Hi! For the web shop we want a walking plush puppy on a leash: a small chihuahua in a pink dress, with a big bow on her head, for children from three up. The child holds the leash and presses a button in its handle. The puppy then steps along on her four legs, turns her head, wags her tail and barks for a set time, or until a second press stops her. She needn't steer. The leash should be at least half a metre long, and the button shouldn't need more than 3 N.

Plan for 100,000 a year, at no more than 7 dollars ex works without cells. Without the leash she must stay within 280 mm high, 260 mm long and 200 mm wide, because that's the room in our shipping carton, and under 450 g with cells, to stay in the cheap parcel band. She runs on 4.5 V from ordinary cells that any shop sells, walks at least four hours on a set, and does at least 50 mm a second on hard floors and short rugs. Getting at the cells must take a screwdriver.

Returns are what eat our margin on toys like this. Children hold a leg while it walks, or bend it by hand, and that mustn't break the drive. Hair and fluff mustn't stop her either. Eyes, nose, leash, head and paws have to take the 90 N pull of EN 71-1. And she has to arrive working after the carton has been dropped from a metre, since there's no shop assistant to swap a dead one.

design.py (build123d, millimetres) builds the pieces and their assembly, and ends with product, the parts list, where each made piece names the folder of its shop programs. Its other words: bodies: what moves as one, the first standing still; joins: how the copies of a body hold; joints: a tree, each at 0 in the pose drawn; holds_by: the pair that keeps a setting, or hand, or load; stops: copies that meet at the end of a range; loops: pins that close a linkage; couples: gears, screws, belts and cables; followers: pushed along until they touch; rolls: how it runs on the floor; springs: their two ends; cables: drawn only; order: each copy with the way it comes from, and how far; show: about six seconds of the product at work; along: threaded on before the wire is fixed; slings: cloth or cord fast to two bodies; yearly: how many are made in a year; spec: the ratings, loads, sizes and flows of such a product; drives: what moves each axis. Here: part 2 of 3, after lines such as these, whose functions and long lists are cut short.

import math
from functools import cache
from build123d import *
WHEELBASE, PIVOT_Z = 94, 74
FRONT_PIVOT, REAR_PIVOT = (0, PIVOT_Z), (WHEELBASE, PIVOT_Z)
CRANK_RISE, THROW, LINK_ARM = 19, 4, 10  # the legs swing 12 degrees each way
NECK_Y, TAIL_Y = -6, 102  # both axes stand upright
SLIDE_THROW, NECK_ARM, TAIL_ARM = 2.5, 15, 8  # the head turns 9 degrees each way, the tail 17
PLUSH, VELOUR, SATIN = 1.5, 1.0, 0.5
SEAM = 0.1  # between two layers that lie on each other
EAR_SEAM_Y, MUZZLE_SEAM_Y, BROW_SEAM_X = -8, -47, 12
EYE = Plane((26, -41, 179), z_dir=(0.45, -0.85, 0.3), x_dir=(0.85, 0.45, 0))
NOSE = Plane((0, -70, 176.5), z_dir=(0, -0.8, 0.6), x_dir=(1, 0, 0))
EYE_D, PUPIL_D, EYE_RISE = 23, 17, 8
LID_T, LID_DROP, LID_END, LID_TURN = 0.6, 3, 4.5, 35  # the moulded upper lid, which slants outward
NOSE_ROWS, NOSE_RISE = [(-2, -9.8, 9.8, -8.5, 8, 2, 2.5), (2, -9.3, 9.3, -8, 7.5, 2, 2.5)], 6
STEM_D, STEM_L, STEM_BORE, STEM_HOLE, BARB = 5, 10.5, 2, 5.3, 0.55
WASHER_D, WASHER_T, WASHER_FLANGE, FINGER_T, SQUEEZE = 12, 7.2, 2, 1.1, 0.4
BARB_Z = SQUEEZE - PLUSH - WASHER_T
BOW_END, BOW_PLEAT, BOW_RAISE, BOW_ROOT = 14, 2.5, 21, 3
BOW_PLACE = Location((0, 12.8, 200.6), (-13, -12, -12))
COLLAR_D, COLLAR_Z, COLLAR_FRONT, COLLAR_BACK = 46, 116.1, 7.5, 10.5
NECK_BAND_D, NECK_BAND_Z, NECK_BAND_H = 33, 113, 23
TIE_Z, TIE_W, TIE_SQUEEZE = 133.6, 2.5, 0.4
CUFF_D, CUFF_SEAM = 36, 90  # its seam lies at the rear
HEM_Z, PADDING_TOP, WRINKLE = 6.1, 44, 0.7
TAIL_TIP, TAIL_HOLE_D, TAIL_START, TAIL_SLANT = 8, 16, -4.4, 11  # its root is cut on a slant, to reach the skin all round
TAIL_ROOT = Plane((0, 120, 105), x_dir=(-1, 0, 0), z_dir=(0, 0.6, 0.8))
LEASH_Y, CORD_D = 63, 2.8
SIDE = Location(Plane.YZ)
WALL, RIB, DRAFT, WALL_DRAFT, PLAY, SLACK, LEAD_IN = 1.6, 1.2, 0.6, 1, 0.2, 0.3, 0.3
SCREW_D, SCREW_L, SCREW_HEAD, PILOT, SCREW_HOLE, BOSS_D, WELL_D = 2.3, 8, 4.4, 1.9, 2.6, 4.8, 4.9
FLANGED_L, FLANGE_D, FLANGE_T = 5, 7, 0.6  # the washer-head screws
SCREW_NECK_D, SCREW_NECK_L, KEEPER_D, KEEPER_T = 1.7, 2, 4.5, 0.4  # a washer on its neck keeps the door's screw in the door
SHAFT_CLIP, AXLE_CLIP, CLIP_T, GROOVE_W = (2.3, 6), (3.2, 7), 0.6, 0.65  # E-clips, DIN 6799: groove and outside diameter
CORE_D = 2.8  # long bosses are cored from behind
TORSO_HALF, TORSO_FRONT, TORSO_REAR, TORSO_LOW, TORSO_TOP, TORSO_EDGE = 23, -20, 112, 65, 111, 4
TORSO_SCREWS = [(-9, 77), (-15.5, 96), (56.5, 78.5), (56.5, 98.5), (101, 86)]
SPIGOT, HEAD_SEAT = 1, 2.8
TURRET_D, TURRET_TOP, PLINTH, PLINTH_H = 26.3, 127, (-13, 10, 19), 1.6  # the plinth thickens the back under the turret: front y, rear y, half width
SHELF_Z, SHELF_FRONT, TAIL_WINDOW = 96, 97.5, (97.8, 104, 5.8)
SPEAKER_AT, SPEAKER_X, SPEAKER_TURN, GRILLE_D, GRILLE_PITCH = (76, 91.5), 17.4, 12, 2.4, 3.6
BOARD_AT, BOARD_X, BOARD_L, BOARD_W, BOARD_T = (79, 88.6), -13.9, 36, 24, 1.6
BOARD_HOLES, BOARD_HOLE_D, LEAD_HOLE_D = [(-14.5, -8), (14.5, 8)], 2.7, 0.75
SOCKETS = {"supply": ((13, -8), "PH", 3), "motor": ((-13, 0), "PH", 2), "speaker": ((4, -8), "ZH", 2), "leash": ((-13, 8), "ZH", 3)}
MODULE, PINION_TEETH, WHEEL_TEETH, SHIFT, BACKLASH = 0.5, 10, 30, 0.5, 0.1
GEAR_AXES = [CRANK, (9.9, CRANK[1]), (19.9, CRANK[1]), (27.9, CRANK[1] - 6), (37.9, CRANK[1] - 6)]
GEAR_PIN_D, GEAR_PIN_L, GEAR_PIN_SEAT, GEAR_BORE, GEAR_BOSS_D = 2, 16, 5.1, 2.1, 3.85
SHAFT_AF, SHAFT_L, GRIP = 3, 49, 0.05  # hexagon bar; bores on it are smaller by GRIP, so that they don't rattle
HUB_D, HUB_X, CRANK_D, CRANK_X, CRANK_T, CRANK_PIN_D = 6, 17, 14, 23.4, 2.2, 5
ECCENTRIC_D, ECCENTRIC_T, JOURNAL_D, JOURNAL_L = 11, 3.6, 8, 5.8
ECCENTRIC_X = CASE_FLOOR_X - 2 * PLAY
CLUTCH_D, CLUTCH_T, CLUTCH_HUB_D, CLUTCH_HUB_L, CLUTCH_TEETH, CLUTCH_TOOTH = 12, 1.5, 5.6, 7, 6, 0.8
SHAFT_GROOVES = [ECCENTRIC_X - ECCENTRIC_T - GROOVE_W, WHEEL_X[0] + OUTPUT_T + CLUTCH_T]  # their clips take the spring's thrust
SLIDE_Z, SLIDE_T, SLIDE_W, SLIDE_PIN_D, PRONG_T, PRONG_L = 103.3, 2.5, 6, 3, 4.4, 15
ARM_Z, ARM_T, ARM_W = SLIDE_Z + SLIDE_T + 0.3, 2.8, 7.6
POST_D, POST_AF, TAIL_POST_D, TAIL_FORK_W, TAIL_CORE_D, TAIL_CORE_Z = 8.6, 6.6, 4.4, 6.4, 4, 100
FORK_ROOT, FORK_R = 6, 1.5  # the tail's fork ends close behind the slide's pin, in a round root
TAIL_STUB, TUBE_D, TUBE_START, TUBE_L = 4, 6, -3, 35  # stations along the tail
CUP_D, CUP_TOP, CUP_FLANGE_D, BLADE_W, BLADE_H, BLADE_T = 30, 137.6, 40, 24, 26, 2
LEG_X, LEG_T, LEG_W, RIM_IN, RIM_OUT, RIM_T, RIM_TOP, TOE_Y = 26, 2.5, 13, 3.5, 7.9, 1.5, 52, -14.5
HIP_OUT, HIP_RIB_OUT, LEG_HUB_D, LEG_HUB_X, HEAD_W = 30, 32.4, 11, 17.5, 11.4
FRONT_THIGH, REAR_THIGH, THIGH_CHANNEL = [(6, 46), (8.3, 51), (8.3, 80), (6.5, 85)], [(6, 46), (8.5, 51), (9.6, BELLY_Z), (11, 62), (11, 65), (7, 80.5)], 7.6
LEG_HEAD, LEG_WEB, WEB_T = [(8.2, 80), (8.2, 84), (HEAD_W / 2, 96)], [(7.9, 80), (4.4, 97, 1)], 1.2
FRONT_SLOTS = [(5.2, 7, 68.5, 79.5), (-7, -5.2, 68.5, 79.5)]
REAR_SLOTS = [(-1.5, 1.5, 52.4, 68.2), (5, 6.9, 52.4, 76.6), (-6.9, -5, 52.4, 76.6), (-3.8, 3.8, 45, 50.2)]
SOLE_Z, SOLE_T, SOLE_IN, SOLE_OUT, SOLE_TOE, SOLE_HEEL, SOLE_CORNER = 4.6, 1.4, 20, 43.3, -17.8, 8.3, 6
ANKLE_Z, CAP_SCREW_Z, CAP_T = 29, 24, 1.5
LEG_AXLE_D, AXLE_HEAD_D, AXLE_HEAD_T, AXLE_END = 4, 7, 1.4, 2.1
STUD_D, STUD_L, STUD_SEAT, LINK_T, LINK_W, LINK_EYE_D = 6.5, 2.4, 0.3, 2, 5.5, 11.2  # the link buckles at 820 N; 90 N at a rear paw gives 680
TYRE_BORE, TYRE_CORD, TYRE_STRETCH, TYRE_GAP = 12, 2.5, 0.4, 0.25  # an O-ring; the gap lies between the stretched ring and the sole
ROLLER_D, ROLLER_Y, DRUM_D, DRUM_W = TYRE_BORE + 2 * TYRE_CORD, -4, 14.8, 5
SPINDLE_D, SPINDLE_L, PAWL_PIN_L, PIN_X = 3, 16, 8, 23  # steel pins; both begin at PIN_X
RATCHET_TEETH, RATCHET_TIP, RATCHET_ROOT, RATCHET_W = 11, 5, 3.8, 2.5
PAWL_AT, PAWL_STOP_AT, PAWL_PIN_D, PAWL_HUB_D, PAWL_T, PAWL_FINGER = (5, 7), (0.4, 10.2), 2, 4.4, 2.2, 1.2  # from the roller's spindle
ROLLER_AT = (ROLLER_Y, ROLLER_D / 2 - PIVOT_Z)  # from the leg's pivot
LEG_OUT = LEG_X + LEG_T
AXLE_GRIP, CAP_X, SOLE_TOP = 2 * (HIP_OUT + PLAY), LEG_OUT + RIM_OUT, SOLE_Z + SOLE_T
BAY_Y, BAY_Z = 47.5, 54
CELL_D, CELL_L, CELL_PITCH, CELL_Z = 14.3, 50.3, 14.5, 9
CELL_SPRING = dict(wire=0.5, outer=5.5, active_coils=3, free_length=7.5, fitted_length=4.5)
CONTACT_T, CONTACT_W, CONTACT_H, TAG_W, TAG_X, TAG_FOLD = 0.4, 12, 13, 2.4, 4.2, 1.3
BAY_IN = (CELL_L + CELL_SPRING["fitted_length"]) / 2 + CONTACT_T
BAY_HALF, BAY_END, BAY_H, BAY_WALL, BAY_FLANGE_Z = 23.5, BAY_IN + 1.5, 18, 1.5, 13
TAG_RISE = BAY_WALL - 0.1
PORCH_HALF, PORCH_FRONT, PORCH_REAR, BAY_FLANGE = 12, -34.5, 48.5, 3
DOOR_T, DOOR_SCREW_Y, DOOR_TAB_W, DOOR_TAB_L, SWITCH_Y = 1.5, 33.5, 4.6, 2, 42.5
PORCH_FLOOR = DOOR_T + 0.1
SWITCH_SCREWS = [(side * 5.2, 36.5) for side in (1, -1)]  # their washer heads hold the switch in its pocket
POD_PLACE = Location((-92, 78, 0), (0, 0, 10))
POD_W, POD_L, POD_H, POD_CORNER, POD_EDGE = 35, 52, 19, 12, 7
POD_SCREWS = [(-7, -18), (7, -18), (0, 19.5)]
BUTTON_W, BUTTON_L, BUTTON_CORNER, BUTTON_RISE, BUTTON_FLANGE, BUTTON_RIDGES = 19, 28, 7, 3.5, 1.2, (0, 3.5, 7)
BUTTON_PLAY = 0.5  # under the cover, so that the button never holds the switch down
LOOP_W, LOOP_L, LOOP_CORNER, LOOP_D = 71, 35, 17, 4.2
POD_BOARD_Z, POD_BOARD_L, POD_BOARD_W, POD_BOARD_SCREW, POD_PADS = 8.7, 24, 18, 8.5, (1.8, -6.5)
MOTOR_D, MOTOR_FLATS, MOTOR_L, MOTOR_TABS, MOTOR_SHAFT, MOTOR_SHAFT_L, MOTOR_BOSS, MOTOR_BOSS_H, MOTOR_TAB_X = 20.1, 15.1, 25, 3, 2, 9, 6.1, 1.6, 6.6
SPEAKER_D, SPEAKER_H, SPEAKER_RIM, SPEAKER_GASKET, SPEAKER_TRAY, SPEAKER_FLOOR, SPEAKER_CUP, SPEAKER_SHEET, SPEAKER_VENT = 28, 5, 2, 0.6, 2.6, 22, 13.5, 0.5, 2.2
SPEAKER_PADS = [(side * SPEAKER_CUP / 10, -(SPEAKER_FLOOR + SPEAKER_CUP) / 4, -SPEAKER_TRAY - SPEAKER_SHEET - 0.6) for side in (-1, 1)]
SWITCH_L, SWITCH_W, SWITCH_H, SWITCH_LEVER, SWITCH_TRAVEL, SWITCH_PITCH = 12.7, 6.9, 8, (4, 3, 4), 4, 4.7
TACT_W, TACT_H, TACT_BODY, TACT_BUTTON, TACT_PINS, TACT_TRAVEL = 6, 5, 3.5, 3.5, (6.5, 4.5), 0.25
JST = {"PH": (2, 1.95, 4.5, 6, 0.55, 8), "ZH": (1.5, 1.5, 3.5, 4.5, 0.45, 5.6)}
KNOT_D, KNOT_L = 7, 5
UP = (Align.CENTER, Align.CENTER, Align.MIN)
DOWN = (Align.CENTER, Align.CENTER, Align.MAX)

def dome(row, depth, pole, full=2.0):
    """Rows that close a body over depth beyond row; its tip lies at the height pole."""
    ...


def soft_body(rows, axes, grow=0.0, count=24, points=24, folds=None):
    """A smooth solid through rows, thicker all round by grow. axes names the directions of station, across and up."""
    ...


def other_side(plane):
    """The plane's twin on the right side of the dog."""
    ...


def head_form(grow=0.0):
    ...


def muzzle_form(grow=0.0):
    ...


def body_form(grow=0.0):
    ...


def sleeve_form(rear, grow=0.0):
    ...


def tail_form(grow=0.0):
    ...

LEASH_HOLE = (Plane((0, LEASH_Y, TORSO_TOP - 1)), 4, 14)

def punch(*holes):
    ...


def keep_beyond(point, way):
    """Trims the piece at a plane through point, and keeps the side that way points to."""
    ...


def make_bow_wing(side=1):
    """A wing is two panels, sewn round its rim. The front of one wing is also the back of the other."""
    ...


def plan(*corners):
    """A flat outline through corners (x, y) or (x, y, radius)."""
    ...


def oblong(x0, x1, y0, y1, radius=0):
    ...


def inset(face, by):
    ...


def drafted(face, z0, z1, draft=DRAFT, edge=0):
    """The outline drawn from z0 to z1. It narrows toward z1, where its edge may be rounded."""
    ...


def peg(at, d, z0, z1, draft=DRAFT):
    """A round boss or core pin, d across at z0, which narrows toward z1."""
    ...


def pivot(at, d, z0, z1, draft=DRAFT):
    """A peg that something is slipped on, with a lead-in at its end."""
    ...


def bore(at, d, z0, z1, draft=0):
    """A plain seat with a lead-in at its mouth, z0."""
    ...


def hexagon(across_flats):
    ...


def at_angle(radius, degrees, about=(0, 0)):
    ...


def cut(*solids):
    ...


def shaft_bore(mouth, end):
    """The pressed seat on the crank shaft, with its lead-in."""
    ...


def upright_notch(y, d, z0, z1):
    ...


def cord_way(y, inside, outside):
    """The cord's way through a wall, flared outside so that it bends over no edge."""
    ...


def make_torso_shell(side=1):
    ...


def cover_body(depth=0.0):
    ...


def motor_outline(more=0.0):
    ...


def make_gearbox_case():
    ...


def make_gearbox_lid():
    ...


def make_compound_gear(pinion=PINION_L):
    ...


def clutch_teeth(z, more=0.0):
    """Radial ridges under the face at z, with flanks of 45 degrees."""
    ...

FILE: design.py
def make_clutch_ring():
    with BuildPart() as ring:
        Cylinder(CLUTCH_D / 2, CLUTCH_T, align=UP)
        add([pivot((0, 0), CLUTCH_HUB_D, 0, -CLUTCH_HUB_L), *clutch_teeth(0)])
        shaft_bore(-CLUTCH_HUB_L, CLUTCH_T)
    return ring.part


def make_spring(sizes):
    with BuildPart() as spring:
        with BuildSketch():
            Circle(sizes["outer"] / 2)
            Circle(sizes["outer"] / 2 - sizes["wire"], mode=Mode.SUBTRACT)
        extrude(amount=sizes["fitted_length"])
    return spring.part


def clip_groove(clip, z):
    return peg((0, 0), clip[1], z, z + GROOVE_W, 0).cut(peg((0, 0), clip[0], z, z + GROOVE_W, 0))


def make_crank_shaft():
    with BuildPart() as shaft:
        extrude(hexagon(SHAFT_AF), SHAFT_L / 2, both=True)
        cut(*[clip_groove(SHAFT_CLIP, x) for x in SHAFT_GROOVES])
    return shaft.part


def make_crank():
    with BuildPart() as crank:
        add([peg((0, 0), CRANK_D, CRANK_X, CRANK_X + CRANK_T), pivot((0, 0), HUB_D, CRANK_X, HUB_X)])
        add(pivot((0, THROW), CRANK_PIN_D, CRANK_X + CRANK_T, LEG_OUT - 0.1, 0))
        cut(peg((0, THROW), PILOT, LEG_OUT, CRANK_X + CRANK_T))
        shaft_bore(HUB_X, SHAFT_L / 2)
    return crank.part


def make_eccentric():
    with BuildPart() as eccentric:
        add([peg((0, SLIDE_THROW), ECCENTRIC_D, 0, -ECCENTRIC_T), pivot((0, 0), JOURNAL_D, 0, JOURNAL_L)])
        shaft_bore(JOURNAL_L, -ECCENTRIC_T)
    return eccentric.part


# ---- Neck and tail
def make_drive_slide():
    """Its prongs straddle the eccentric; one pin shakes the head, the other wags the tail."""
    inner, outer, gap = SLIDE_W / 2 - TAIL_ARM, -SLIDE_W / 2 - TAIL_ARM, ECCENTRIC_D / 2 + 0.05
    head, wide = gap + PRONG_T + 0.6, -NECK_ARM - 2.6
    with BuildPart() as slide:
        add(drafted(plan((inner, -head, 1), (inner, TAIL_Y + 3, 1), (outer, TAIL_Y + 3, 1), (outer, head, 1), (wide, head, 1), (wide, -head, 1)), 0, SLIDE_T, 0))
        for y in (gap, -gap - PRONG_T):
            add(drafted(oblong(ECCENTRIC_X - ECCENTRIC_T, ECCENTRIC_X, y, y + PRONG_T), 0, -PRONG_L))
        for at in ((-NECK_ARM, NECK_Y), (-TAIL_ARM, TAIL_Y)):
            add(pivot(at, SLIDE_PIN_D, SLIDE_T, SLIDE_T + ARM_T, 0))
    return slide.part


def make_neck_post():
    shoulder, top = TURRET_TOP + 0.1 - ARM_Z, CUP_TOP - WALL - ARM_Z
    with BuildPart() as post:
        with BuildSketch():
            Circle(POST_D / 2 + 1.5)
            with Locations((-NECK_ARM / 2, 0)):
                SlotCenterToCenter(NECK_ARM + 0.6, ARM_W)
            with Locations((-NECK_ARM - 0.1, 0)):
                SlotCenterToCenter(1.2, SLIDE_PIN_D + PLAY, mode=Mode.SUBTRACT)
        extrude(amount=ARM_T)
        add([peg((0, 0), POST_D, ARM_T, shoulder), drafted(hexagon(POST_AF), shoulder, top)])
        cut(peg((0, 0), PILOT, top, top - SCREW_L + 0.5), peg((0, 0), POST_D - 2.8 * WALL, 0, top - SCREW_L - 1.5))
    return post.part


def paddle_blade():
    """A web in front of the neck screw, and a rib to each side of it."""
    walls = [oblong(-BLADE_W / 2, BLADE_W / 2, -SCREW_HEAD - BLADE_T, -SCREW_HEAD), *[oblong(x - BLADE_T / 2, x + BLADE_T / 2, -SCREW_HEAD - 1, 10) for x in (-5, 5)]]
    web, *ribs = [drafted(wall, CUP_TOP - NECK_BAND_Z, CUP_TOP - NECK_BAND_Z + BLADE_H) for wall in walls]
    return web.fuse(*ribs)


def cup_room(depth=0.0):
    return peg((0, 0), TURRET_D + SLACK + 2 * depth, 0, CUP_TOP - WALL - NECK_BAND_Z + depth)


def make_head_paddle():
    """Its cup turns on the torso's turret, which takes any push on the head; the post only turns it.

    The neck band is tied under the flange, which is wider than the tie and the head's throat. The blade stands in the stuffing."""
    top, hub = CUP_TOP - NECK_BAND_Z, TURRET_TOP + 0.1 - NECK_BAND_Z
    with BuildPart() as paddle:
        add([peg((0, 0), CUP_D, top - WALL, 0), pivot((0, 0), CUP_FLANGE_D, top - WALL, top)])
        cut(cup_room(), peg((0, 0), TURRET_D + SLACK + 2 * LEAD_IN, 0, LEAD_IN + 0.1, 45))
        add([peg((0, 0), POST_D + 2.6, top - WALL, hub), paddle_blade()])
        cut(drafted(hexagon(POST_AF + 0.1), hub, top - WALL), peg((0, 0), SCREW_HOLE, top - WALL, top, 0))
    return paddle.part


def tail_stub():
    """It leaves the post level and turns up along the tail, where it ends in a barb for the tube."""
    end = TAIL_ROOT.offset(TAIL_STUB).origin
    knee = end - TAIL_ROOT.z_dir * ((end.Z - TAIL_CORE_Z) / TAIL_ROOT.z_dir.Z)
    with BuildPart() as stub:
        with BuildLine() as path:
            FilletPolyline((TAIL_Y, TAIL_CORE_Z), (knee.Y, knee.Z), (end.Y, end.Z), radius=5)
        with BuildSketch(Plane(path.line @ 0, z_dir=(1, 0, 0), x_dir=(0, 0, 1))):
            Circle(TAIL_CORE_D / 2)
        sweep(path=path.line)
        add(tail_barb().moved(SIDE.inverse() * TAIL_ROOT.location))
    return stub.part


def tail_barb():
    return Solid.make_cone(TAIL_CORE_D / 2 + 0.3, TAIL_CORE_D / 2 - 0.3, 2.5, Plane.XY.offset(TAIL_STUB - 0.5))


def make_tail_lever():
    arm = oblong(TAIL_Y - TAIL_FORK_W / 2, TAIL_Y + TAIL_FORK_W / 2, ARM_Z, ARM_Z + ARM_T)
    with BuildPart() as lever:
        add([upright_notch(TAIL_Y, TAIL_POST_D, SHELF_Z - 0.5, TORSO_TOP), tail_stub()])
        add([drafted(arm, 0, TAIL_POST_D / 2 + 0.8), drafted(arm, 0, -TAIL_ARM - 2)])
        half = SLIDE_PIN_D / 2 + 0.15
        gap = drafted(oblong(TAIL_Y - half, TAIL_Y + half, ARM_Z - 1, TORSO_TOP), -TAIL_ARM - 2, -FORK_ROOT)
        cut(gap.fillet(FORK_R, gap.faces().sort_by(Axis.Z)[-1].edges().filter_by(Axis.Y)))
    return lever.part


# ---- Legs
def both_sides(rows):
    """Corners, from a leg's pivot, of an outline that is given by half widths and heights."""
    return [(half, z - PIVOT_Z, *rest) for half, z, *rest in rows] + [(-half, z - PIVOT_Z, *rest) for half, z, *rest in rows[::-1]]


def shin_outline(top):
    """Foot and shin, up to the height top."""
    half, foot = LEG_W / 2, SOLE_Z - PIVOT_Z
    return plan((-half, top - PIVOT_Z, 2), (-half, foot + 20.5, 6), (TOE_Y, foot + 8.5, 5), (TOE_Y, foot), (half, foot), (half, top - PIVOT_Z, 2))


def sole(start, end):
    """The part of the sole from start to end. It lies so high that it clears the floor by 1.8 at the ends of the stride."""
    plate = drafted(oblong(SOLE_TOE, SOLE_HEEL, SOLE_Z - PIVOT_Z, SOLE_TOP - PIVOT_Z), start, end, 0.5)
    return plate & (Rot(90, 0, 0) * drafted(oblong(SOLE_TOE - 1, SOLE_HEEL + 1, SOLE_IN, SOLE_OUT, SOLE_CORNER), 0, PIVOT_Z, 0))


def leg_hub():
    return pivot((0, 0), LEG_HUB_D + 0.15, HIP_OUT - 1, LEG_HUB_X)


def leg_hollows(rear):
    """What is cored from a leg's inner side, past the parting: the thigh's slots and the crank pin's."""
    flank, floor = TORSO_HALF + SLACK, HIP_OUT - LEG_T
    slots = [drafted(oblong(y0, y1, z0 - PIVOT_Z, z1 - PIVOT_Z), flank, floor if z0 > RIM_TOP else LEG_X) - leg_hub() for y0, y1, z0, z1 in (REAR_SLOTS if rear else FRONT_SLOTS)]
    if rear:
        return slots
    with BuildSketch() as slot:
        with Locations((0, CRANK_RISE)):
            SlotCenterToCenter(2 * THROW + 0.6, CRANK_PIN_D + PLAY, rotation=90)
    channel = [(FRONT_THIGH[0][1] - 1, RIM_TOP - RIM_T, LEG_X), (RIM_TOP, PIVOT_Z - LEG_HUB_D / 2 - 0.5, floor), (PIVOT_Z + LEG_HUB_D / 2 + 0.5, FRONT_THIGH[-1][1] + 1, LEG_X)]
    return [*slots, drafted(slot.face(), LEG_X, HIP_OUT - WEB_T, 0), *[drafted(oblong(-THIGH_CHANNEL / 2, THIGH_CHANNEL / 2, z0 - PIVOT_Z, z1 - PIVOT_Z), flank, x) for z0, z1, x in channel]]


def pin_seats():
    pawl = (ROLLER_AT[0] + PAWL_AT[0], ROLLER_AT[1] + PAWL_AT[1])
    return [bore(ROLLER_AT, SPINDLE_D - GRIP, LEG_OUT, PIN_X), bore(pawl, PAWL_PIN_D - GRIP / 2, LEG_OUT, PIN_X)]


def spindle_socket():
    return bore(ROLLER_AT, SPINDLE_D + GRIP, CAP_X, PIN_X + SPINDLE_L + PLAY)


def make_leg_core(rear=False, side=1):
    """Drawn from its pivot. A front leg has a slot for the crank pin; the link's stud is above a front pivot and below a rear one."""
    shin, flank = shin_outline(RIM_TOP), TORSO_HALF + SLACK
    stud, pawl = (0, -LINK_ARM if rear else LINK_ARM), (ROLLER_AT[0] + PAWL_AT[0], ROLLER_AT[1] + PAWL_AT[1])
    thigh = plan(*both_sides([*REAR_THIGH[:-1], (*REAR_THIGH[-1], 5)] if rear else FRONT_THIGH))
    ratchet_end, screw = LEG_OUT + RATCHET_W, (0, CAP_SCREW_Z - PIVOT_Z)
    with BuildPart() as leg:
        add([drafted(shin, LEG_X, CAP_X), drafted(shin, LEG_X, LEG_X - RIM_IN) - drafted(oblong(TOE_Y - 1, LEG_W, -PIVOT_Z, ANKLE_Z - 6 - PIVOT_Z), LEG_X - RIM_IN, LEG_X)])
        cut(drafted(inset(shin, RIM_T), CAP_X, LEG_OUT), drafted(inset(shin, RIM_T), LEG_X - RIM_IN, LEG_X))
        add([sole(LEG_X, CAP_X), sole(LEG_X, SOLE_IN), drafted(thigh, LEG_X, HIP_OUT), drafted(thigh, LEG_X, flank)])
        cut(drafted(oblong(-THIGH_CHANNEL / 2, THIGH_CHANNEL / 2, FRONT_THIGH[0][1] - 1 - PIVOT_Z, RIM_TOP - RIM_T - PIVOT_Z), HIP_OUT, LEG_OUT))
        if not rear:
            tip = PIVOT_Z + CRANK_RISE + THROW + HEAD_W / 2 + 0.2
            add(drafted(plan(*both_sides([*LEG_HEAD, (HEAD_W / 2, tip, HEAD_W / 2 - 0.1)])), LEG_X, LEG_OUT, 0))
            add(drafted(plan(*both_sides(LEG_WEB)), LEG_OUT, HIP_OUT))
            for way in (1, -1):
                add(drafted(oblong(*sorted((way * THIGH_CHANNEL / 2, way * (FRONT_THIGH[1][0] - 0.1))), RIM_TOP - 1 - PIVOT_Z, 2, 1), HIP_OUT, HIP_RIB_OUT))
        cut(*leg_hollows(rear))
        add(leg_hub())
        cut(peg((0, 0), LEG_AXLE_D + 0.35, LEG_HUB_X, LEG_X), peg((0, 0), LEG_AXLE_D + 1, LEG_HUB_X, LEG_HUB_X + 0.4, 45), bore((0, 0), LEG_AXLE_D + 0.2, HIP_OUT, LEG_X, DRAFT))
        add([peg(stud, STUD_D + 0.5, HIP_OUT, HIP_OUT + STUD_SEAT), pivot(stud, STUD_D, HIP_OUT, HIP_OUT + STUD_L)])
        cut(peg(stud, CORE_D, HIP_OUT + STUD_L, HIP_OUT))
        # The foot: a shroud round the ratchet, open only to the pawl; seats for two steel pins; a roof and a screw boss for the cap
        add(peg(ROLLER_AT, 2 * RATCHET_TIP + 3.2, LEG_X, ratchet_end))
        cut(peg(ROLLER_AT, 2 * RATCHET_TIP + 0.8, ratchet_end, LEG_OUT), peg(ROLLER_AT, ROLLER_D + TYRE_STRETCH + 2 * TYRE_GAP, CAP_X, ratchet_end))
        cut(drafted(oblong(ROLLER_Y - 3.5, LEG_W / 2 - RIM_T - 0.1, ROLLER_AT[1] + 2, ROLLER_AT[1] + 8), ratchet_end, LEG_OUT, 0))
        add([peg(ROLLER_AT, SPINDLE_D + 4, LEG_X, PIN_X - 1), peg(pawl, PAWL_PIN_D + 3.6, LEG_X, PIN_X - 1)])
        add(pivot((ROLLER_AT[0] + PAWL_STOP_AT[0], ROLLER_AT[1] + PAWL_STOP_AT[1]), PAWL_PIN_D, LEG_OUT, ratchet_end, 0))
        add([peg(screw, BOSS_D, LEG_OUT, CAP_X - SPIGOT), drafted(oblong(0.5 - LEG_W / 2, LEG_W / 2 - 0.5, ANKLE_Z - RIM_T - PIVOT_Z, ANKLE_Z - PIVOT_Z), LEG_OUT, CAP_X)])
        cut(*pin_seats(), peg(screw, PILOT, CAP_X - SPIGOT, LEG_OUT))
        if side < 0:
            mirror(about=Plane.XY, mode=Mode.REPLACE)
    return leg.part


def make_paw_cap(side=1):
    """It shuts roller, tyre and pawl into the foot, carries the spindle's outer end, and completes the sole."""
    outline, screw, outside = shin_outline(ANKLE_Z), (0, CAP_SCREW_Z - PIVOT_Z), CAP_X + CAP_T
    with BuildPart() as cap:
        add([drafted(outline, CAP_X, outside), sole(CAP_X, SOLE_OUT), peg(ROLLER_AT, SPINDLE_D + 3.6, CAP_X, PIN_X + SPINDLE_L + 1.2)])
        add(drafted(oblong(RIM_T + 0.1 - LEG_W / 2, LEG_W / 2 - RIM_T - 0.1, screw[1] - 4.5, ANKLE_Z - RIM_T - PIVOT_Z), CAP_X, CAP_X - SPIGOT, 5))
        finger = [at + PAWL_FINGER * step for at, step in zip(ROLLER_AT, PAWL_AT)]  # it passes the tyre, and keeps the pawl and its pin in place
        add(peg(finger, 2 * RIB, CAP_X, PIN_X + PAWL_PIN_L + 0.1))
        cut(spindle_socket(), peg(screw, SCREW_HOLE, CAP_X - SPIGOT, outside, 0))
        if side < 0:
            mirror(about=Plane.XY, mode=Mode.REPLACE)
    return cap.part


def axle_profile():
    """Corners (radius, z) of a leg axle before its groove is rolled, from under its head."""
    shank, head, end = LEG_AXLE_D / 2, AXLE_HEAD_D / 2, AXLE_GRIP + AXLE_END
    return [(0, -AXLE_HEAD_T), (head - 0.5, -AXLE_HEAD_T), (head, 0.5 - AXLE_HEAD_T), (head, 0), (shank, 0), (shank, end - 0.5), (shank - LEAD_IN, end), (0, end)]


def make_leg_axle():
    """It passes through the hubs of a pair of legs, and keeps them on the torso."""
    with BuildPart() as axle:
        with BuildSketch(Plane.XZ):
            Polygon(*axle_profile(), align=None)
        revolve(axis=Axis.Z)
        cut(clip_groove(AXLE_CLIP, AXLE_GRIP))
    return axle.part


LINK_L = math.hypot(WHEELBASE, 2 * LINK_ARM)


def link_outline():
    eye = LINK_EYE_D / 2
    end = [(8, LINK_W / 2, 4), (1.5, eye, eye - 0.1), (-eye, eye, eye - 0.1)]
    end += [(x, -y, radius) for x, y, radius in end[::-1]]
    return end + [(LINK_L - x, -y, radius) for x, y, radius in end]


def make_side_link():
    with BuildPart() as link:
        with BuildSketch():
            add(plan(*link_outline()))
            with Locations((0, 0), (LINK_L, 0)):
                Circle((STUD_D + PLAY) / 2, mode=Mode.SUBTRACT)
        extrude(amount=LINK_T)
    return link.part


def roller_recess():
    end = RATCHET_W + DRUM_W
    return peg((0, 0), TYRE_BORE - 2, end, RATCHET_W + WALL).cut(peg((0, 0), SPINDLE_D + 4, RATCHET_W + WALL, end))


def make_roller(side=1):
    """A drum for the tyre, with a ratchet at its inner end; the pawl lets it roll forward only."""
    step, groove = 360 / RATCHET_TEETH, TYRE_CORD / 2 + 0.05
    ratchet = plan(*[point for k in range(RATCHET_TEETH) for point in (at_angle(RATCHET_ROOT, 106 + step * k), at_angle(RATCHET_TIP, 106 + step * k), at_angle(RATCHET_TIP, 110 + step * k))])
    with BuildPart() as roller:
        add([peg((0, 0), DRUM_D, RATCHET_W, RATCHET_W + DRUM_W, 0), drafted(ratchet, 0, RATCHET_W, 0)])
        with Locations((0, 0, RATCHET_W + DRUM_W / 2)):
            Torus((TYRE_BORE + TYRE_STRETCH) / 2 + groove, groove, mode=Mode.SUBTRACT)
        cut(roller_recess(), bore((0, 0), SPINDLE_D + PLAY, 0, RATCHET_W + DRUM_W))
        if side < 0:
            mirror(about=Plane.XY, mode=Mode.REPLACE)
    return roller.part


def make_pawl():
    """It drops into the ratchet by its weight; a peg on the leg keeps it from swinging over."""
    nose = [at_angle(radius, turn, (-PAWL_AT[0], -PAWL_AT[1])) for radius, turn in ((RATCHET_TIP + 2.2, 104), (RATCHET_ROOT + 0.25, 103), (RATCHET_ROOT + 0.55, 95), (RATCHET_TIP + 0.5, 82))]
    with BuildPart() as pawl:
        with BuildSketch():
            Circle(PAWL_HUB_D / 2)
            Polygon(*nose, (0, -1.2), (0, 1.8), align=None)
            Circle((PAWL_PIN_D + PLAY) / 2, mode=Mode.SUBTRACT)
        extrude(amount=PAWL_T)
    return pawl.part


# ---- Battery bay
def porch_rooms():
    """The hollows before and behind the cells, open to the torso: for the door's tabs, and for its screw and the switch."""
    inner, top = PORCH_HALF - BAY_WALL, BAY_FLANGE_Z + BAY_WALL
    return [drafted(oblong(-inner, inner, PORCH_FRONT + BAY_WALL, -BAY_END), top, BAY_WALL), drafted(oblong(-inner, inner, BAY_END, PORCH_REAR - BAY_WALL), top, PORCH_FLOOR + BAY_WALL)]


def bay_room():
    half = BAY_HALF - BAY_WALL + 0.1
    return drafted(oblong(-half, half, -BAY_IN - 0.17, BAY_IN + 0.17), 0, BAY_H - BAY_WALL)


def tab_ways():
    return [drafted(oblong(x - DOOR_TAB_W / 2 - PLAY, x + DOOR_TAB_W / 2 + PLAY, -BAY_END - 0.3, -BAY_IN), 0, 2 * DOOR_T + 0.3) for x in (-CELL_PITCH / 2, CELL_PITCH / 2)]

def make_battery_bay():
    bay = oblong(-BAY_HALF, BAY_HALF, -BAY_END, BAY_END, 1)
    floor = PORCH_FLOOR + BAY_WALL
    back = floor + SWITCH_H - 0.15  # the screws bear on the switch first
    with BuildPart() as box:
        add([drafted(bay, BAY_FLANGE_Z, 0), drafted(bay, BAY_FLANGE_Z, BAY_H)])
        add(drafted(oblong(-PORCH_HALF, PORCH_HALF, PORCH_FRONT, PORCH_REAR, 1), BAY_FLANGE_Z, 0))
        flange = PORCH_HALF + BAY_FLANGE
        add(drafted(oblong(-flange, flange, PORCH_FRONT - BAY_FLANGE, PORCH_REAR + BAY_FLANGE, 1), BAY_FLANGE_Z, BAY_FLANGE_Z + BAY_WALL, 0))
        cut(bay_room(), *porch_rooms(), *tab_ways(), drafted(oblong(-BAY_HALF + BAY_WALL - 0.05, BAY_HALF - BAY_WALL + 0.05, BAY_IN, PORCH_REAR + 1), 0, PORCH_FLOOR, 0))
        for x in (-CELL_PITCH / 2, CELL_PITCH / 2):  # ribs part the cells
            add(drafted(oblong(x - RIB / 2, x + RIB / 2, 6 - BAY_IN, BAY_IN - 6), BAY_H - BAY_WALL, CELL_Z + 4))
        for way in (1, -1):  # slots for the contacts' tags
            for x in (CELL_PITCH + TAG_X, 0, -CELL_PITCH):
                cut(drafted(oblong(way * x - TAG_W / 2 - PLAY / 2, way * x + TAG_W / 2 + PLAY / 2, *sorted((way * BAY_IN, way * (BAY_IN - 1)))), BAY_H - BAY_WALL, BAY_H, 0))
        add(peg((0, DOOR_SCREW_Y), BOSS_D, floor, SCREW_L + 1))
        cut(peg((0, DOOR_SCREW_Y), PILOT, 0, SCREW_L + 1))
        add(drafted(oblong(-SWITCH_L / 2 - RIB - 0.3, SWITCH_L / 2 + RIB + 0.3, SWITCH_Y - SWITCH_W / 2 - RIB - 0.3, PORCH_REAR - 1), floor, back))  # the switch's pocket
        add([peg(at, BOSS_D, floor, back) for at in SWITCH_SCREWS])
        cut(*[peg(at, PILOT, back, back - FLANGED_L - 1) for at in SWITCH_SCREWS])
        cut(drafted(oblong(-SWITCH_L / 2 - 0.15, SWITCH_L / 2 + 0.15, SWITCH_Y - SWITCH_W / 2 - 0.15, SWITCH_Y + SWITCH_W / 2 + 0.15), back, floor))
        long, wide = (SWITCH_LEVER[0] + SWITCH_TRAVEL + 1) / 2, (SWITCH_LEVER[1] + 1) / 2
        cut(drafted(oblong(-long, long, SWITCH_Y - wide, SWITCH_Y + wide, 0.5), 0, floor, 0))
    return box.part


def make_battery_door():
    half, lug = BAY_HALF - BAY_WALL - PLAY, 4.5
    with BuildPart() as door:
        add(drafted(plan((-half, -BAY_IN, 0.5), (half, -BAY_IN, 0.5), (half, BAY_END, 1), (lug, BAY_END, 1), (lug, DOOR_SCREW_Y + lug, 4), (-lug, DOOR_SCREW_Y + lug, 4), (-lug, BAY_END, 1), (-half, BAY_END, 1)), 0.1, PORCH_FLOOR, 0))
        for x in (-CELL_PITCH / 2, CELL_PITCH / 2):
            add(drafted(oblong(x - DOOR_TAB_W / 2, x + DOOR_TAB_W / 2, -BAY_END - DOOR_TAB_L, 4 - BAY_IN, 0.5), PORCH_FLOOR, PORCH_FLOOR + DOOR_T, 0))
        cut(peg((0, DOOR_SCREW_Y), SCREW_HOLE, 0, PORCH_FLOOR, 0), peg((0, DOOR_SCREW_Y), KEEPER_D + PLAY, PORCH_FLOOR - KEEPER_T, PORCH_FLOOR, 0))
        cut(*[drafted(oblong(-7, 7, y, y + RIB, 0.5), 0, 0.5, 0) for y in (16, 19, 22)])  # thumb grooves
    return door.part


def contact_tags(bridge):
    return (CELL_PITCH / 2, -CELL_PITCH / 2) if bridge else (TAG_X,)


def contact_outline(bridge, tag=TAG_RISE + math.pi / 2 * CONTACT_T + TAG_FOLD):
    """Corners (x, y, radius) of a flat contact, from the middle of its upper edge, with tags of the given length."""
    half = (CONTACT_W + CELL_PITCH * bridge) / 2
    corners = [(-half, 0, 0.5), (-half, -CONTACT_H, 1), (half, -CONTACT_H, 1), (half, 0, 0.25)]
    for x in contact_tags(bridge):
        corners += [(x + TAG_W / 2, 0, 0.2), (x + TAG_W / 2, tag, 0), (x - TAG_W / 2, tag, 0), (x - TAG_W / 2, 0, 0.2)]
    return corners


def make_contact(bridge=False):
    """Its tags pass the bay's roof and are then folded down on it."""
    with BuildPart() as contact:
        extrude(plan(*contact_outline(bridge, TAG_RISE)), CONTACT_T, dir=(0, 0, 1))
        for x in contact_tags(bridge):
            with BuildSketch(Plane.YZ.offset(x)):
                with Locations((TAG_RISE, -CONTACT_T / 2)):
                    Circle(1.5 * CONTACT_T)
                    Circle(CONTACT_T / 2, mode=Mode.SUBTRACT)
                    Rectangle(1, 1, align=(Align.MIN, Align.MIN), mode=Mode.INTERSECT)
                with Locations((TAG_RISE + CONTACT_T, -CONTACT_T / 2)):
                    Rectangle(CONTACT_T, TAG_FOLD, align=(Align.CENTER, Align.MAX))
            extrude(amount=TAG_W / 2, both=True)
    return contact.part


def socket_pin(lead, number):
    (x, y), series, poles = SOCKETS[lead]
    pitch, _, _, _, pin_y, _ = JST[series]
    return x + pitch * (number - (poles + 1) / 2), y + pin_y


def make_main_board():
    with BuildPart() as board:
        with BuildSketch():
            Rectangle(BOARD_L, BOARD_W)
            with Locations(*BOARD_HOLES):
                Circle(BOARD_HOLE_D / 2, mode=Mode.SUBTRACT)
            with Locations(*[socket_pin(lead, k + 1) for lead, (_, _, poles) in SOCKETS.items() for k in range(poles)]):
                Circle(LEAD_HOLE_D / 2, mode=Mode.SUBTRACT)
        extrude(amount=BOARD_T)
    return board.part


# ---- Leash pod
def pod_body(depth=0.0):
    """Half of the pod, from its parting, depth under its outer face."""
    return drafted(inset(oblong(-POD_W / 2, POD_W / 2, -POD_L / 2, POD_L / 2, POD_CORNER), depth), 0, POD_H / 2 - depth, 2, POD_EDGE - depth)


def pod_wells():
    return [peg(at, WELL_D + 0.2, POD_H / 2, LOOP_D / 4 + HEAD_SEAT - SPIGOT) for at in POD_SCREWS]


def pod_notches():
    loop = Solid.make_cylinder(LOOP_D / 2 + 0.1, POD_W + 2, Plane((-POD_W / 2 - 1, POD_SCREWS[2][1], 0), z_dir=(1, 0, 0), x_dir=(0, 0, -1)))
    return [loop, cord_way(0, 3 - POD_L / 2, -POD_L / 2)]


def make_pod_base():
    """Drawn upside down, from the parting."""
    board = POD_H / 2 - POD_BOARD_Z
    with BuildPart() as base:
        add(pod_body())
        cut(pod_body(WALL), *pod_notches())
        add([peg(at, WELL_D + 2.4, POD_H / 2, end) & pod_body(WALL / 2) for at, end in zip(POD_SCREWS, (0, 0, LOOP_D / 4))])
        cut(*[bore(at, BOSS_D + 0.1, 0, LOOP_D / 4) for at in POD_SCREWS[:2]])  # these two locate the cover
        cut(*pod_wells(), *[peg(at, SCREW_HOLE, 0, POD_H / 2, 0) for at in POD_SCREWS])
        for x in (-POD_BOARD_SCREW, POD_BOARD_SCREW):
            add(peg((x, 0), BOSS_D, POD_H / 2 - WALL + 0.3, board))
            cut(peg((x, 0), PILOT, board, POD_H / 2 - WALL))
    return base.part


def button_outline(more=0.0):
    return oblong(-BUTTON_W / 2 - more, BUTTON_W / 2 + more, -BUTTON_L / 2 - more, BUTTON_L / 2 + more, BUTTON_CORNER + more)


def make_pod_cover():
    with BuildPart() as cover:
        add(pod_body())
        cut(pod_body(WALL), *pod_notches(), drafted(button_outline(PLAY), POD_H / 2 - 2 * WALL, POD_H / 2, 0))
        clip = pod_body(WALL / 2).fuse(drafted(oblong(-POD_W, POD_W, -POD_L, POD_L), 0, -LOOP_D, 0))
        add([peg(at, BOSS_D + 0.2, POD_H / 2, -LOOP_D / 4, WALL_DRAFT) & clip for at in POD_SCREWS])
        cut(*[peg(at, PILOT, -LOOP_D / 4, POD_H / 2 - WALL + 0.3) for at in POD_SCREWS])
    return cover.part


BUTTON_Z = POD_H - WALL - BUTTON_PLAY - BUTTON_FLANGE  # the underside of the button's flange


def make_button():
    top, switch = POD_H + BUTTON_RISE - BUTTON_Z, POD_BOARD_Z + BOARD_T + TACT_H - BUTTON_Z
    with BuildPart() as button:
        add([drafted(button_outline(BUTTON_FLANGE), 0, BUTTON_FLANGE, 0), drafted(button_outline(), BUTTON_FLANGE, top, WALL_DRAFT, 2.5)])
        cut(drafted(button_outline(-WALL), 0, top - WALL, WALL_DRAFT, 1))
        add(peg((0, 0), 3, top - WALL, switch))  # the post over the switch, and its ribs
        for x, y in ((BUTTON_W / 2 - WALL / 2, RIB / 2), (RIB / 2, BUTTON_L / 2 - WALL / 2)):
            add(drafted(oblong(-x, x, -y, y), top - WALL, BUTTON_FLANGE))
        add([drafted(oblong(-5, 5, y - RIB / 2, y + RIB / 2, 0.5), top, top + 0.5, 10) for y in BUTTON_RIDGES])
    return button.part


def make_loop_handle():
    """Drawn from the eye that the pod's rear screw boss holds."""
    eye = BOSS_D / 2 + 2
    with BuildPart() as loop:
        with BuildLine() as path:
            FilletPolyline((eye + 1.5, 0), (LOOP_W / 2, 0), (LOOP_W / 2, LOOP_L), (-LOOP_W / 2, LOOP_L), (-LOOP_W / 2, 0), (-eye - 1.5, 0), radius=LOOP_CORNER)
        with BuildSketch(Plane((eye + 1.5, 0, 0), z_dir=(1, 0, 0), x_dir=(0, 0, 1))):
            Circle(LOOP_D / 2)
        sweep(path=path.line)
        with BuildSketch():
            Circle(eye)
            Rectangle(2 * eye + 6, LOOP_D - 1.2)
            Circle(BOSS_D / 2 + 0.05, mode=Mode.SUBTRACT)
        extrude(amount=LOOP_D / 4, both=True)
    return loop.part


def make_pod_board():
    with BuildPart() as board:
        with BuildSketch():
            Rectangle(POD_BOARD_L, POD_BOARD_W)
            with Locations((-POD_BOARD_SCREW, 0), (POD_BOARD_SCREW, 0)):
                Circle(BOARD_HOLE_D / 2, mode=Mode.SUBTRACT)
            with Locations(*[(side * POD_PADS[0], POD_PADS[1]) for side in (-1, 1)]):
                Circle(LEAD_HOLE_D / 2, mode=Mode.SUBTRACT)
            with GridLocations(*TACT_PINS, 2, 2):
                Circle(1.1 / 2, mode=Mode.SUBTRACT)
        extrude(amount=BOARD_T)
    return board.part


# ---- Eyes and nose
EYE_R = (EYE_D**2 / 4 + EYE_RISE**2) / (2 * EYE_RISE)
NOSE_TOP = NOSE_ROWS[-1][0] + NOSE_RISE
PUPIL_EDGE = EYE_RISE - EYE_R + math.sqrt(EYE_R**2 - PUPIL_D**2 / 4)


def eye_ball(depth=0.0):
    with BuildPart() as ball:
        with BuildSketch(Plane.XZ):
            with Locations((0, EYE_RISE - EYE_R)):
                Circle(EYE_R - depth)
            Rectangle(EYE_R, EYE_R, align=(Align.MIN, Align.MIN), mode=Mode.INTERSECT)
        revolve(axis=Axis.Z)
    return ball.part


def stem(top):
    """It passes the cloth and ends in a barb, behind which the lock washer snaps"""
    r, root = STEM_D / 2, STEM_D / 2 + top * math.tan(math.radians(DRAFT))
    with BuildPart() as pin:
        with BuildSketch(Plane.XZ):
            Polygon((0, top), (root, top), (r, 0), (r - BARB, BARB_Z), (r, BARB_Z), (r - BARB - LEAD_IN, -STEM_L), (0, -STEM_L), align=None)
        revolve(axis=Axis.Z)
    return pin.part


def stem_bore(top):
    return peg((0, 0), STEM_BORE, -STEM_L, top - WALL)


def make_iris():
    with BuildPart() as iris:
        add(eye_ball(-LID_T) & peg((0, 0), EYE_D - LID_T, 0, EYE_RISE))
        cut(peg((0, -LID_DROP), EYE_D + LID_T, EYE_RISE + 1, 0))
        keep_beyond((0, LID_END, 0), (0, 1, 0))
        add(eye_ball())
        cut(peg((0, 0), PUPIL_D + 0.2, EYE_RISE, WALL), peg((0, 0), STEM_HOLE, 0, WALL, 0))
    return iris.part


def make_pupil():
    with BuildPart() as pupil:
        add(eye_ball())
        split(bisect_by=Plane.XY.offset(PUPIL_EDGE))
        add(peg((0, 0), PUPIL_D, PUPIL_EDGE, WALL))
        cut(eye_ball(2) & peg((0, 0), PUPIL_D - 2 * WALL, 1, EYE_RISE))
        add(stem(EYE_RISE - 1.5))
        cut(stem_bore(EYE_RISE))
    return pupil.part


def nose_form(grow=0.0):
    return soft_body(NOSE_ROWS + dome(NOSE_ROWS[-1], NOSE_RISE, 1.5), "zxy", grow, 12, 24)


def make_nose():
    with BuildPart() as nose:
        add(nose_form())
        cut(nose_form(-WALL))
        keep_beyond((0, 0, 0), (0, 0, 1))
        add(stem(NOSE_TOP - WALL + 0.4))
        cut(stem_bore(NOSE_TOP - 0.4))
    return nose.part


def make_lock_washer():
    """A flange that squeezes the cloth, and four fingers that close behind the stem's barb"""
    mouth, tip = STEM_HOLE / 2, STEM_D / 2 - BARB + 0.05
    with BuildPart() as washer:
        with BuildSketch(Plane.XZ):
            Polygon((mouth, 0), (WASHER_D / 2, 0), (WASHER_D / 2, -WASHER_FLANGE), (mouth + FINGER_T - 0.2, -WASHER_FLANGE), (tip + FINGER_T, -WASHER_T), (tip, -WASHER_T), align=None)
        revolve(axis=Axis.Z)
        for turn in (0, 90):
            cut(drafted(oblong(-WASHER_D / 2, WASHER_D / 2, -0.6, 0.6), -WASHER_T, -WASHER_FLANGE).rotate(Axis.Z, turn))
    return washer.part


# ---- Bought parts
def make_screw(length=SCREW_L, flanged=False, captive=False):
    """A tapping screw for plastics with a cross recess; the flanged one has a washer head, the captive one a neck."""
    with BuildPart() as screw:
        with BuildSketch(Plane.XZ):
            collar = [(FLANGE_D / 2, 0), (FLANGE_D / 2, FLANGE_T), (SCREW_HEAD / 2, FLANGE_T)] if flanged else [(SCREW_HEAD / 2, 0)]
            neck = [(SCREW_D / 2, -SCREW_NECK_L), (SCREW_NECK_D / 2, -SCREW_NECK_L), (SCREW_NECK_D / 2, 0)] if captive else [(SCREW_D / 2, 0)]
            point = 0.5 if flanged or captive else 1.8
            Polygon((0, -length), (SCREW_D / 2 - point / 2, -length), (SCREW_D / 2, point - length), *neck, *collar, (SCREW_HEAD / 2, 1.1), (1.45, 1.9), (0, 1.9), align=None)
        revolve(axis=Axis.Z)
        with Locations((0, 0, 1.9)):
            for turn in (0, 90):
                Box(2.4, 0.5, 2, rotation=(0, 0, turn), mode=Mode.SUBTRACT)
    return screw.part


def make_screw_keeper():
    with BuildPart() as keeper:
        Cylinder(KEEPER_D / 2, KEEPER_T, align=DOWN)
        Cylinder(SCREW_NECK_D / 2 + 0.1, KEEPER_T, align=DOWN, mode=Mode.SUBTRACT)
    return keeper.part


def make_clip(sizes):
    """An E-clip, open toward +x."""
    groove, outside = sizes
    with BuildPart() as clip:
        with BuildSketch():
            Circle(outside / 2)
            Circle(groove / 2, mode=Mode.SUBTRACT)
            Rectangle(outside, 0.85 * groove, align=(Align.MIN, Align.CENTER), mode=Mode.SUBTRACT)
        extrude(amount=CLIP_T)
    return clip.part


def make_tyre():
    with BuildPart() as tyre:
        Torus((TYRE_BORE + TYRE_CORD) / 2, TYRE_CORD / 2)
    return tyre.part


def make_tail_tube():
    """The tail's core is soft, so that it bends aside under a hand."""
    with BuildPart() as tube:
        Cylinder(TUBE_D / 2, TUBE_L, align=UP)
        Cylinder(TAIL_CORE_D / 2, TUBE_L, align=UP, mode=Mode.SUBTRACT)
    return tube.part


def make_pin(d, length):
    with BuildPart() as pin:
        Cylinder(d / 2, length, align=UP)
        chamfer(pin.edges().filter_by(GeomType.CIRCLE), d / 10)
    return pin.part


def make_cell():
    with BuildPart() as cell:
        Cylinder(CELL_D / 2, CELL_L - 1.2, align=UP)
        chamfer(cell.edges().filter_by(GeomType.CIRCLE), 0.45)
        Cylinder(2.55, CELL_L, align=UP)
    return cell.part


def make_motor():
    with BuildPart() as motor:
        add(drafted(motor_outline().rotate(Axis.Z, 90), -MOTOR_L, 0, 0, 0.9))
        add([peg((0, 0), MOTOR_BOSS, 0, MOTOR_BOSS_H, 0), peg((0, 0), MOTOR_BOSS, -MOTOR_L, -MOTOR_L - MOTOR_TABS / 2, 0)])
        cut(peg((0, 0), MOTOR_SHAFT + 0.04, MOTOR_BOSS_H, -MOTOR_BOSS_H - 1, 0))
        with Locations((-MOTOR_TAB_X, 0, -MOTOR_L), (MOTOR_TAB_X, 0, -MOTOR_L)):
            Box(0.4, 2, MOTOR_TABS, align=DOWN)
    return motor.part


def make_motor_shaft():
    with BuildPart() as shaft:
        add(peg((0, 0), MOTOR_SHAFT, -MOTOR_BOSS_H - 0.9, MOTOR_SHAFT_L, 0))
        chamfer(shaft.edges().group_by(Axis.Z)[-1], 0.2)
    return shaft.part


def make_speaker_basket():
    """The speaker's front lies on z = 0 and sounds toward +z."""
    a, b, g, t = SPEAKER_D / 2 - SPEAKER_RIM - 0.8, SPEAKER_FLOOR / 2, -SPEAKER_GASKET, SPEAKER_SHEET
    with BuildPart() as basket:
        with BuildSketch(Plane.XZ):
            Polygon((0, -SPEAKER_TRAY), (b, -SPEAKER_TRAY), (a, g), (SPEAKER_D / 2, g), (SPEAKER_D / 2, g - t), (a + t, g - t), (b + 0.4, -SPEAKER_TRAY - t), (0, -SPEAKER_TRAY - t), align=None)
        revolve(axis=Axis.Z)
        with PolarLocations((SPEAKER_CUP + SPEAKER_FLOOR) / 4, 6):
            Cylinder(SPEAKER_VENT / 2, 2 * SPEAKER_H, mode=Mode.SUBTRACT)
        add(peg((0, 0), SPEAKER_CUP, -SPEAKER_H, -SPEAKER_TRAY, 0))
        fillet(basket.edges().group_by(Axis.Z)[0], 0.5)
    return basket.part


def make_speaker_cone():
    a, g, c = SPEAKER_D / 2 - SPEAKER_RIM, -SPEAKER_GASKET, SPEAKER_CUP * 0.36
    roll, low = 0.07 * SPEAKER_D, -SPEAKER_TRAY + 0.6
    with BuildPart() as cone:
        with BuildSketch(Plane.XZ):
            with BuildLine():
                for up in (0, 0.25):
                    Line((a - 0.02, g + up), (a - 0.8, g + up))
                    ThreePointArc((a - 0.8, g + up), (a - 0.8 - roll / 2, g + up + 0.1 * roll), (a - 0.8 - roll, g + up))
                    Line((a - 0.8 - roll, g + up), (c, low + up))
                    ThreePointArc((c, low + up), (c / 2, low + up + 0.19 * c), (0, low + up + 0.25 * c))
                Line((a - 0.02, g), (a - 0.02, g + 0.25))
                Line((0, low + 0.25 * c), (0, low + 0.25 * c + 0.25))
            make_face()
        revolve(axis=Axis.Z)
    return cone.part


def make_speaker_gasket():
    with BuildPart() as gasket:
        Cylinder(SPEAKER_D / 2, SPEAKER_GASKET, align=DOWN)
        Cylinder(SPEAKER_D / 2 - SPEAKER_RIM, SPEAKER_GASKET, align=DOWN, mode=Mode.SUBTRACT)
    return gasket.part


def make_speaker_terminals():
    with BuildPart() as terminals:
        with Locations((0, *SPEAKER_PADS[0][1:])):
            Box(SPEAKER_CUP * 0.38, (SPEAKER_FLOOR - SPEAKER_CUP) / 2 - 0.6, 0.6, align=UP)
        with Locations(*SPEAKER_PADS):
            Cylinder(SPEAKER_CUP * 0.08, 0.2, align=DOWN)
    return terminals.part


def make_switch_body():
    with BuildPart() as body:
        Box(SWITCH_L, SWITCH_W, SWITCH_H, align=UP)
        with Locations((0, 0, SWITCH_H)):
            Box(SWITCH_LEVER[0] + SWITCH_TRAVEL + 0.2, SWITCH_LEVER[1] + 0.2, 2, mode=Mode.SUBTRACT)
        with GridLocations(SWITCH_PITCH, 0, 3, 1):
            Box(1.2, 0.4, 3.2, align=DOWN)
    return body.part


def make_switch_lever():
    with BuildPart() as lever:
        with Locations((-SWITCH_TRAVEL / 2, 0, SWITCH_H - 0.95)):
            Box(*SWITCH_LEVER[:2], SWITCH_LEVER[2] + 0.95, align=UP)
    return lever.part


def make_tact_body():
    with BuildPart() as body:
        Box(TACT_W, TACT_W, TACT_BODY, align=UP)
        with Locations((0, 0, TACT_BODY)):
            Cylinder(TACT_BUTTON / 2 + 0.1, 2 * (0.8 + TACT_TRAVEL), mode=Mode.SUBTRACT)
        with Locations((0, 0, 1.3)):
            with GridLocations(*TACT_PINS, 2, 2):
                Box(0.6, 0.7, 4.8, align=DOWN)
    return body.part


def make_tact_button():
    with BuildPart() as button:
        add(peg((0, 0), TACT_BUTTON, TACT_BODY - 0.8, TACT_H, 0))
        chamfer(button.faces().sort_by(Axis.Z)[-1].edges(), 0.15)
    return button.part


def make_plug(lead, grip=0.03):
    _, series, poles = SOCKETS[lead]
    pitch, end, width, _, _, top = JST[series]
    with BuildPart() as plug:
        with Locations((0, 0, 1.5)):
            Box(pitch * (poles - 1) + 2 * end - 1.2 + grip, width - 1.2 + grip, top - 1.5, align=UP)
        with Locations((0, -width / 2 + 0.4, 2.5)):
            Box(1, 0.8, top - 2.5, align=UP)  # the key
    return plug.part


def make_socket(lead):
    _, series, poles = SOCKETS[lead]
    pitch, end, width, height, pin_y, _ = JST[series]
    with BuildPart() as socket:
        Box(pitch * (poles - 1) + 2 * end, width, height, align=UP)
        cut(make_plug(lead, 0))
        with Locations((0, pin_y, 0)):
            with GridLocations(pitch, 0, poles, 1):
                Box(0.5, 0.5, 3.4, align=DOWN)
    return socket.part


def make_knot():
    with BuildPart() as knot:
        Cylinder(KNOT_D / 2, KNOT_L, align=UP)
        fillet(knot.edges().filter_by(GeomType.CIRCLE), 1.8)
        Cylinder(CORD_D / 2, KNOT_L, align=UP, mode=Mode.SUBTRACT)
    return knot.part


def make_neck_tie():
    """A cable tie, drawn into the pile of the neck band, with its tail cut off."""
    inside = NECK_BAND_D / 2 - TIE_SQUEEZE
    with BuildPart() as tie:
        Cylinder(inside + 1, TIE_W)
        with Locations((inside, 0, 0)):
            Box(3.6, 5, 4.7, align=(Align.MIN, Align.CENTER, Align.CENTER))
        Cylinder(inside, 5, mode=Mode.SUBTRACT)
    return tie.part


def stem_room(plane):
    """What a stem and its lock washer take from the stuffing."""
    middle = plane.from_local_coords((0, 0, -WASHER_T / 2))
    return Solid.make_cylinder(WASHER_D / 2 + 1, 2 * STEM_L, Plane(middle + (0, STEM_L - 1.5, 0), z_dir=(0, -1, 0)))


def make_head_stuffing():
    with BuildPart() as stuffing:
        add(head_form(-PLUSH - SEAM))
        keep_beyond((0, MUZZLE_SEAM_Y + 1, 0), (0, 1, 0))
        cut(stem_room(EYE), stem_room(other_side(EYE)), peg((0, NECK_Y), CUP_FLANGE_D + PLAY, NECK_BAND_Z, CUP_TOP, 0))
        cut(Pos(0, NECK_Y, NECK_BAND_Z) * paddle_blade(), peg((0, NECK_Y), SCREW_HEAD + PLAY, CUP_TOP, CUP_TOP + 2, 0))
    return stuffing.part


def make_muzzle_stuffing():
    with BuildPart() as stuffing:
        add(muzzle_form(-PLUSH - SEAM))
        keep_beyond((0, MUZZLE_SEAM_Y, 0), (0, -1, 0))
        cut(stem_room(NOSE))
    return stuffing.part


def make_tail_stuffing():
    with BuildPart() as stuffing:
        add(tail_form(-PLUSH - SEAM))
        keep_beyond((0, 0, 4), (0, 0, 1))
        cut(peg((0, 0), TUBE_D, TUBE_START, TUBE_START + TUBE_L, 0))
    return stuffing.part


def make_chest_padding():
    with BuildPart() as padding:
        add(body_form(-PLUSH - SEAM))
        keep_beyond((0, TORSO_FRONT, 0), (0, -1, 0))
        keep_beyond((0, 0, TORSO_TOP), (0, 0, -1))
    return padding.part


def make_back_padding():
    with BuildPart() as padding:
        add(body_form(-PLUSH - SEAM))
        keep_beyond((0, 0, TORSO_TOP), (0, 0, 1))
        keep_beyond((0, NECK_Y + COLLAR_D / 2 + 1, 0), (0, 1, 0))
        keep_beyond((0, TAIL_Y - 4, 0), (0, -1, 0))
        punch(LEASH_HOLE)
    return padding.part


def make_flank_padding(side=1):
    """It lies on the side cover and the torso, from the shoulder to the rump."""
    with BuildPart() as padding:
        add(body_form(-PLUSH - SEAM))
        with Locations((TAIL_HOLE_D / 2 + 2, CUFF_D / 2, TORSO_LOW - 5)):
            Box(60, 120, TORSO_TOP - TORSO_LOW + 5 - SEAM, align=Align.MIN, mode=Mode.INTERSECT)
        cut(SIDE * drafted(oblong(0, TORSO_REAR + SEAM, BAY_Z, TORSO_TOP), 0, BAY_HALF + SEAM, 0), SIDE * cover_body())
        if side < 0:
            mirror(about=Plane.YZ, mode=Mode.REPLACE)
    return padding.part


def make_leg_padding(rear=False, side=1):
    """It fills the sleeve round foot and shin."""
    core = Pos(0, PIVOT_Z) * shin_outline(RIM_TOP)
    with BuildPart() as padding:
        add(sleeve_form(rear, -PLUSH - SEAM))
        keep_beyond((0, 0, HEM_Z + 1.5), (0, 0, 1))
        keep_beyond((0, 0, PADDING_TOP), (0, 0, -1))
        cut(SIDE * drafted(core, PIN_X - 1 - SEAM, CAP_X, 0), SIDE * drafted(Pos(0, PIVOT_Z) * shin_outline(ANKLE_Z), CAP_X, PIN_X + SPINDLE_L + 1.3, 0))
        if side < 0:
            mirror(about=Plane.YZ, mode=Mode.REPLACE)
    return padding.part


# ---- Places
def beside(at, x, turn=0, flip=False):
    """Places a piece that is drawn from the side with its origin at (y, z) and x; flip points its own z to the dog's right."""
    return SIDE * Pos(*at, x) * Rot(0, 0, turn) * Rot(0, 180 * flip, 0)


def mirrored(place):
    (x, y, z), (a, b, c) = place.position, place.orientation
    return Location((-x, y, z), (a, -b, -c))


def gear_turns():
    """How far each gear of the train is turned so that its teeth mesh, from the output gear to the motor's pinion."""
    turns = [0]
    for (y0, z0), (y1, z1) in zip(GEAR_AXES, GEAR_AXES[1:]):
        way = math.degrees(math.atan2(z1 - z0, y1 - y0))
        turns.append(way + 180 - (180 - WHEEL_TEETH * (way - turns[-1])) / PINION_TEETH)
    return turns


LEGS = [("front left", FRONT_PIVOT, 1), ("front right", FRONT_PIVOT, -1), ("rear left", REAR_PIVOT, 1), ("rear right", REAR_PIVOT, -1)]
STUDS = [(y, z + (LINK_ARM if y < WHEELBASE else -LINK_ARM)) for _, (y, z), _ in LEGS]
SPINDLES = [(y + ROLLER_AT[0], z + ROLLER_AT[1]) for _, (y, z), _ in LEGS]
PAWLS = [(y + PAWL_AT[0], z + PAWL_AT[1]) for y, z in SPINDLES]
SIDES = [side for _, _, side in LEGS]
LINK_SLOPE = -math.degrees(math.atan2(2 * LINK_ARM, WHEELBASE))
BAY = Pos(0, BAY_Y, BAY_Z)
BAY_ENDS = [BAY * Rot(0, 0, turn) * Pos(0, BAY_IN, BAY_H - BAY_WALL) * Rot(90, 0, 0) for turn in (180, 0)]  # the front wall, the rear wall
CELL_ENDS = [BAY * Rot(0, 0, turn) * Pos(x, BAY_IN - CONTACT_T, CELL_Z) * Rot(90, 0, 0) for x, turn in ((-CELL_PITCH, 0), (0, 180), (CELL_PITCH, 0))]  # where the springs stand
SWITCH = BAY * Location((0, SWITCH_Y, PORCH_FLOOR + BAY_WALL + SWITCH_H), (180, 0, 0))
BOARD, SPEAKER = beside(BOARD_AT, BOARD_X), beside(SPEAKER_AT, SPEAKER_X)
SOCKET_PLACES = {lead: BOARD * Pos(*at, BOARD_T) for lead, (at, _, _) in SOCKETS.items()}
WINGS = [BOW_PLACE * Rot(0, -side * BOW_RAISE, 0) for side in (1, -1)]
POD_PARTING = POD_PLACE * Pos(0, 0, POD_H / 2)
TACT = POD_PLACE * Pos(0, 0, POD_BOARD_Z + BOARD_T)
STEMS = [EYE, other_side(EYE), NOSE]

if __name__ == "__main__":
    screw, flanged, turns = make_screw(), make_screw(FLANGED_L, True), gear_turns()
    gear, pin, crank, link, pawl = make_compound_gear(), make_pin(GEAR_PIN_D, GEAR_PIN_L), make_crank(), make_side_link(), make_pawl()
    left_roller, right_roller, cell, cell_spring = make_roller(), make_roller(-1), make_cell(), make_spring(CELL_SPRING)
    end_contact, bridge_contact, knot, left_wing, right_wing = make_contact(), make_contact(True), make_knot(), make_bow_wing(), make_bow_wing(-1)
    spindle, pawl_pin, left_cap, right_cap = make_pin(SPINDLE_D, SPINDLE_L), make_pin(PAWL_PIN_D, PAWL_PIN_L), make_paw_cap(), make_paw_cap(-1)
    shaft_clip, axle, axle_clip, tyre = make_clip(SHAFT_CLIP), make_leg_axle(), make_clip(AXLE_CLIP), make_tyre()
    iris, pupil, washer = make_iris(), make_pupil(), make_lock_washer()
    assembly = Compound(children=[
        SIDE * make_torso_shell(-1),  # Right torso shell-1
        SIDE * make_torso_shell(),  # Left torso shell-1
        *[beside(at, HEAD_SEAT) * screw for at in TORSO_SCREWS],  # Torso screw
        SIDE * make_gearbox_case(),  # Gearbox case-1
        SIDE * make_gearbox_lid(),  # Gearbox lid-1
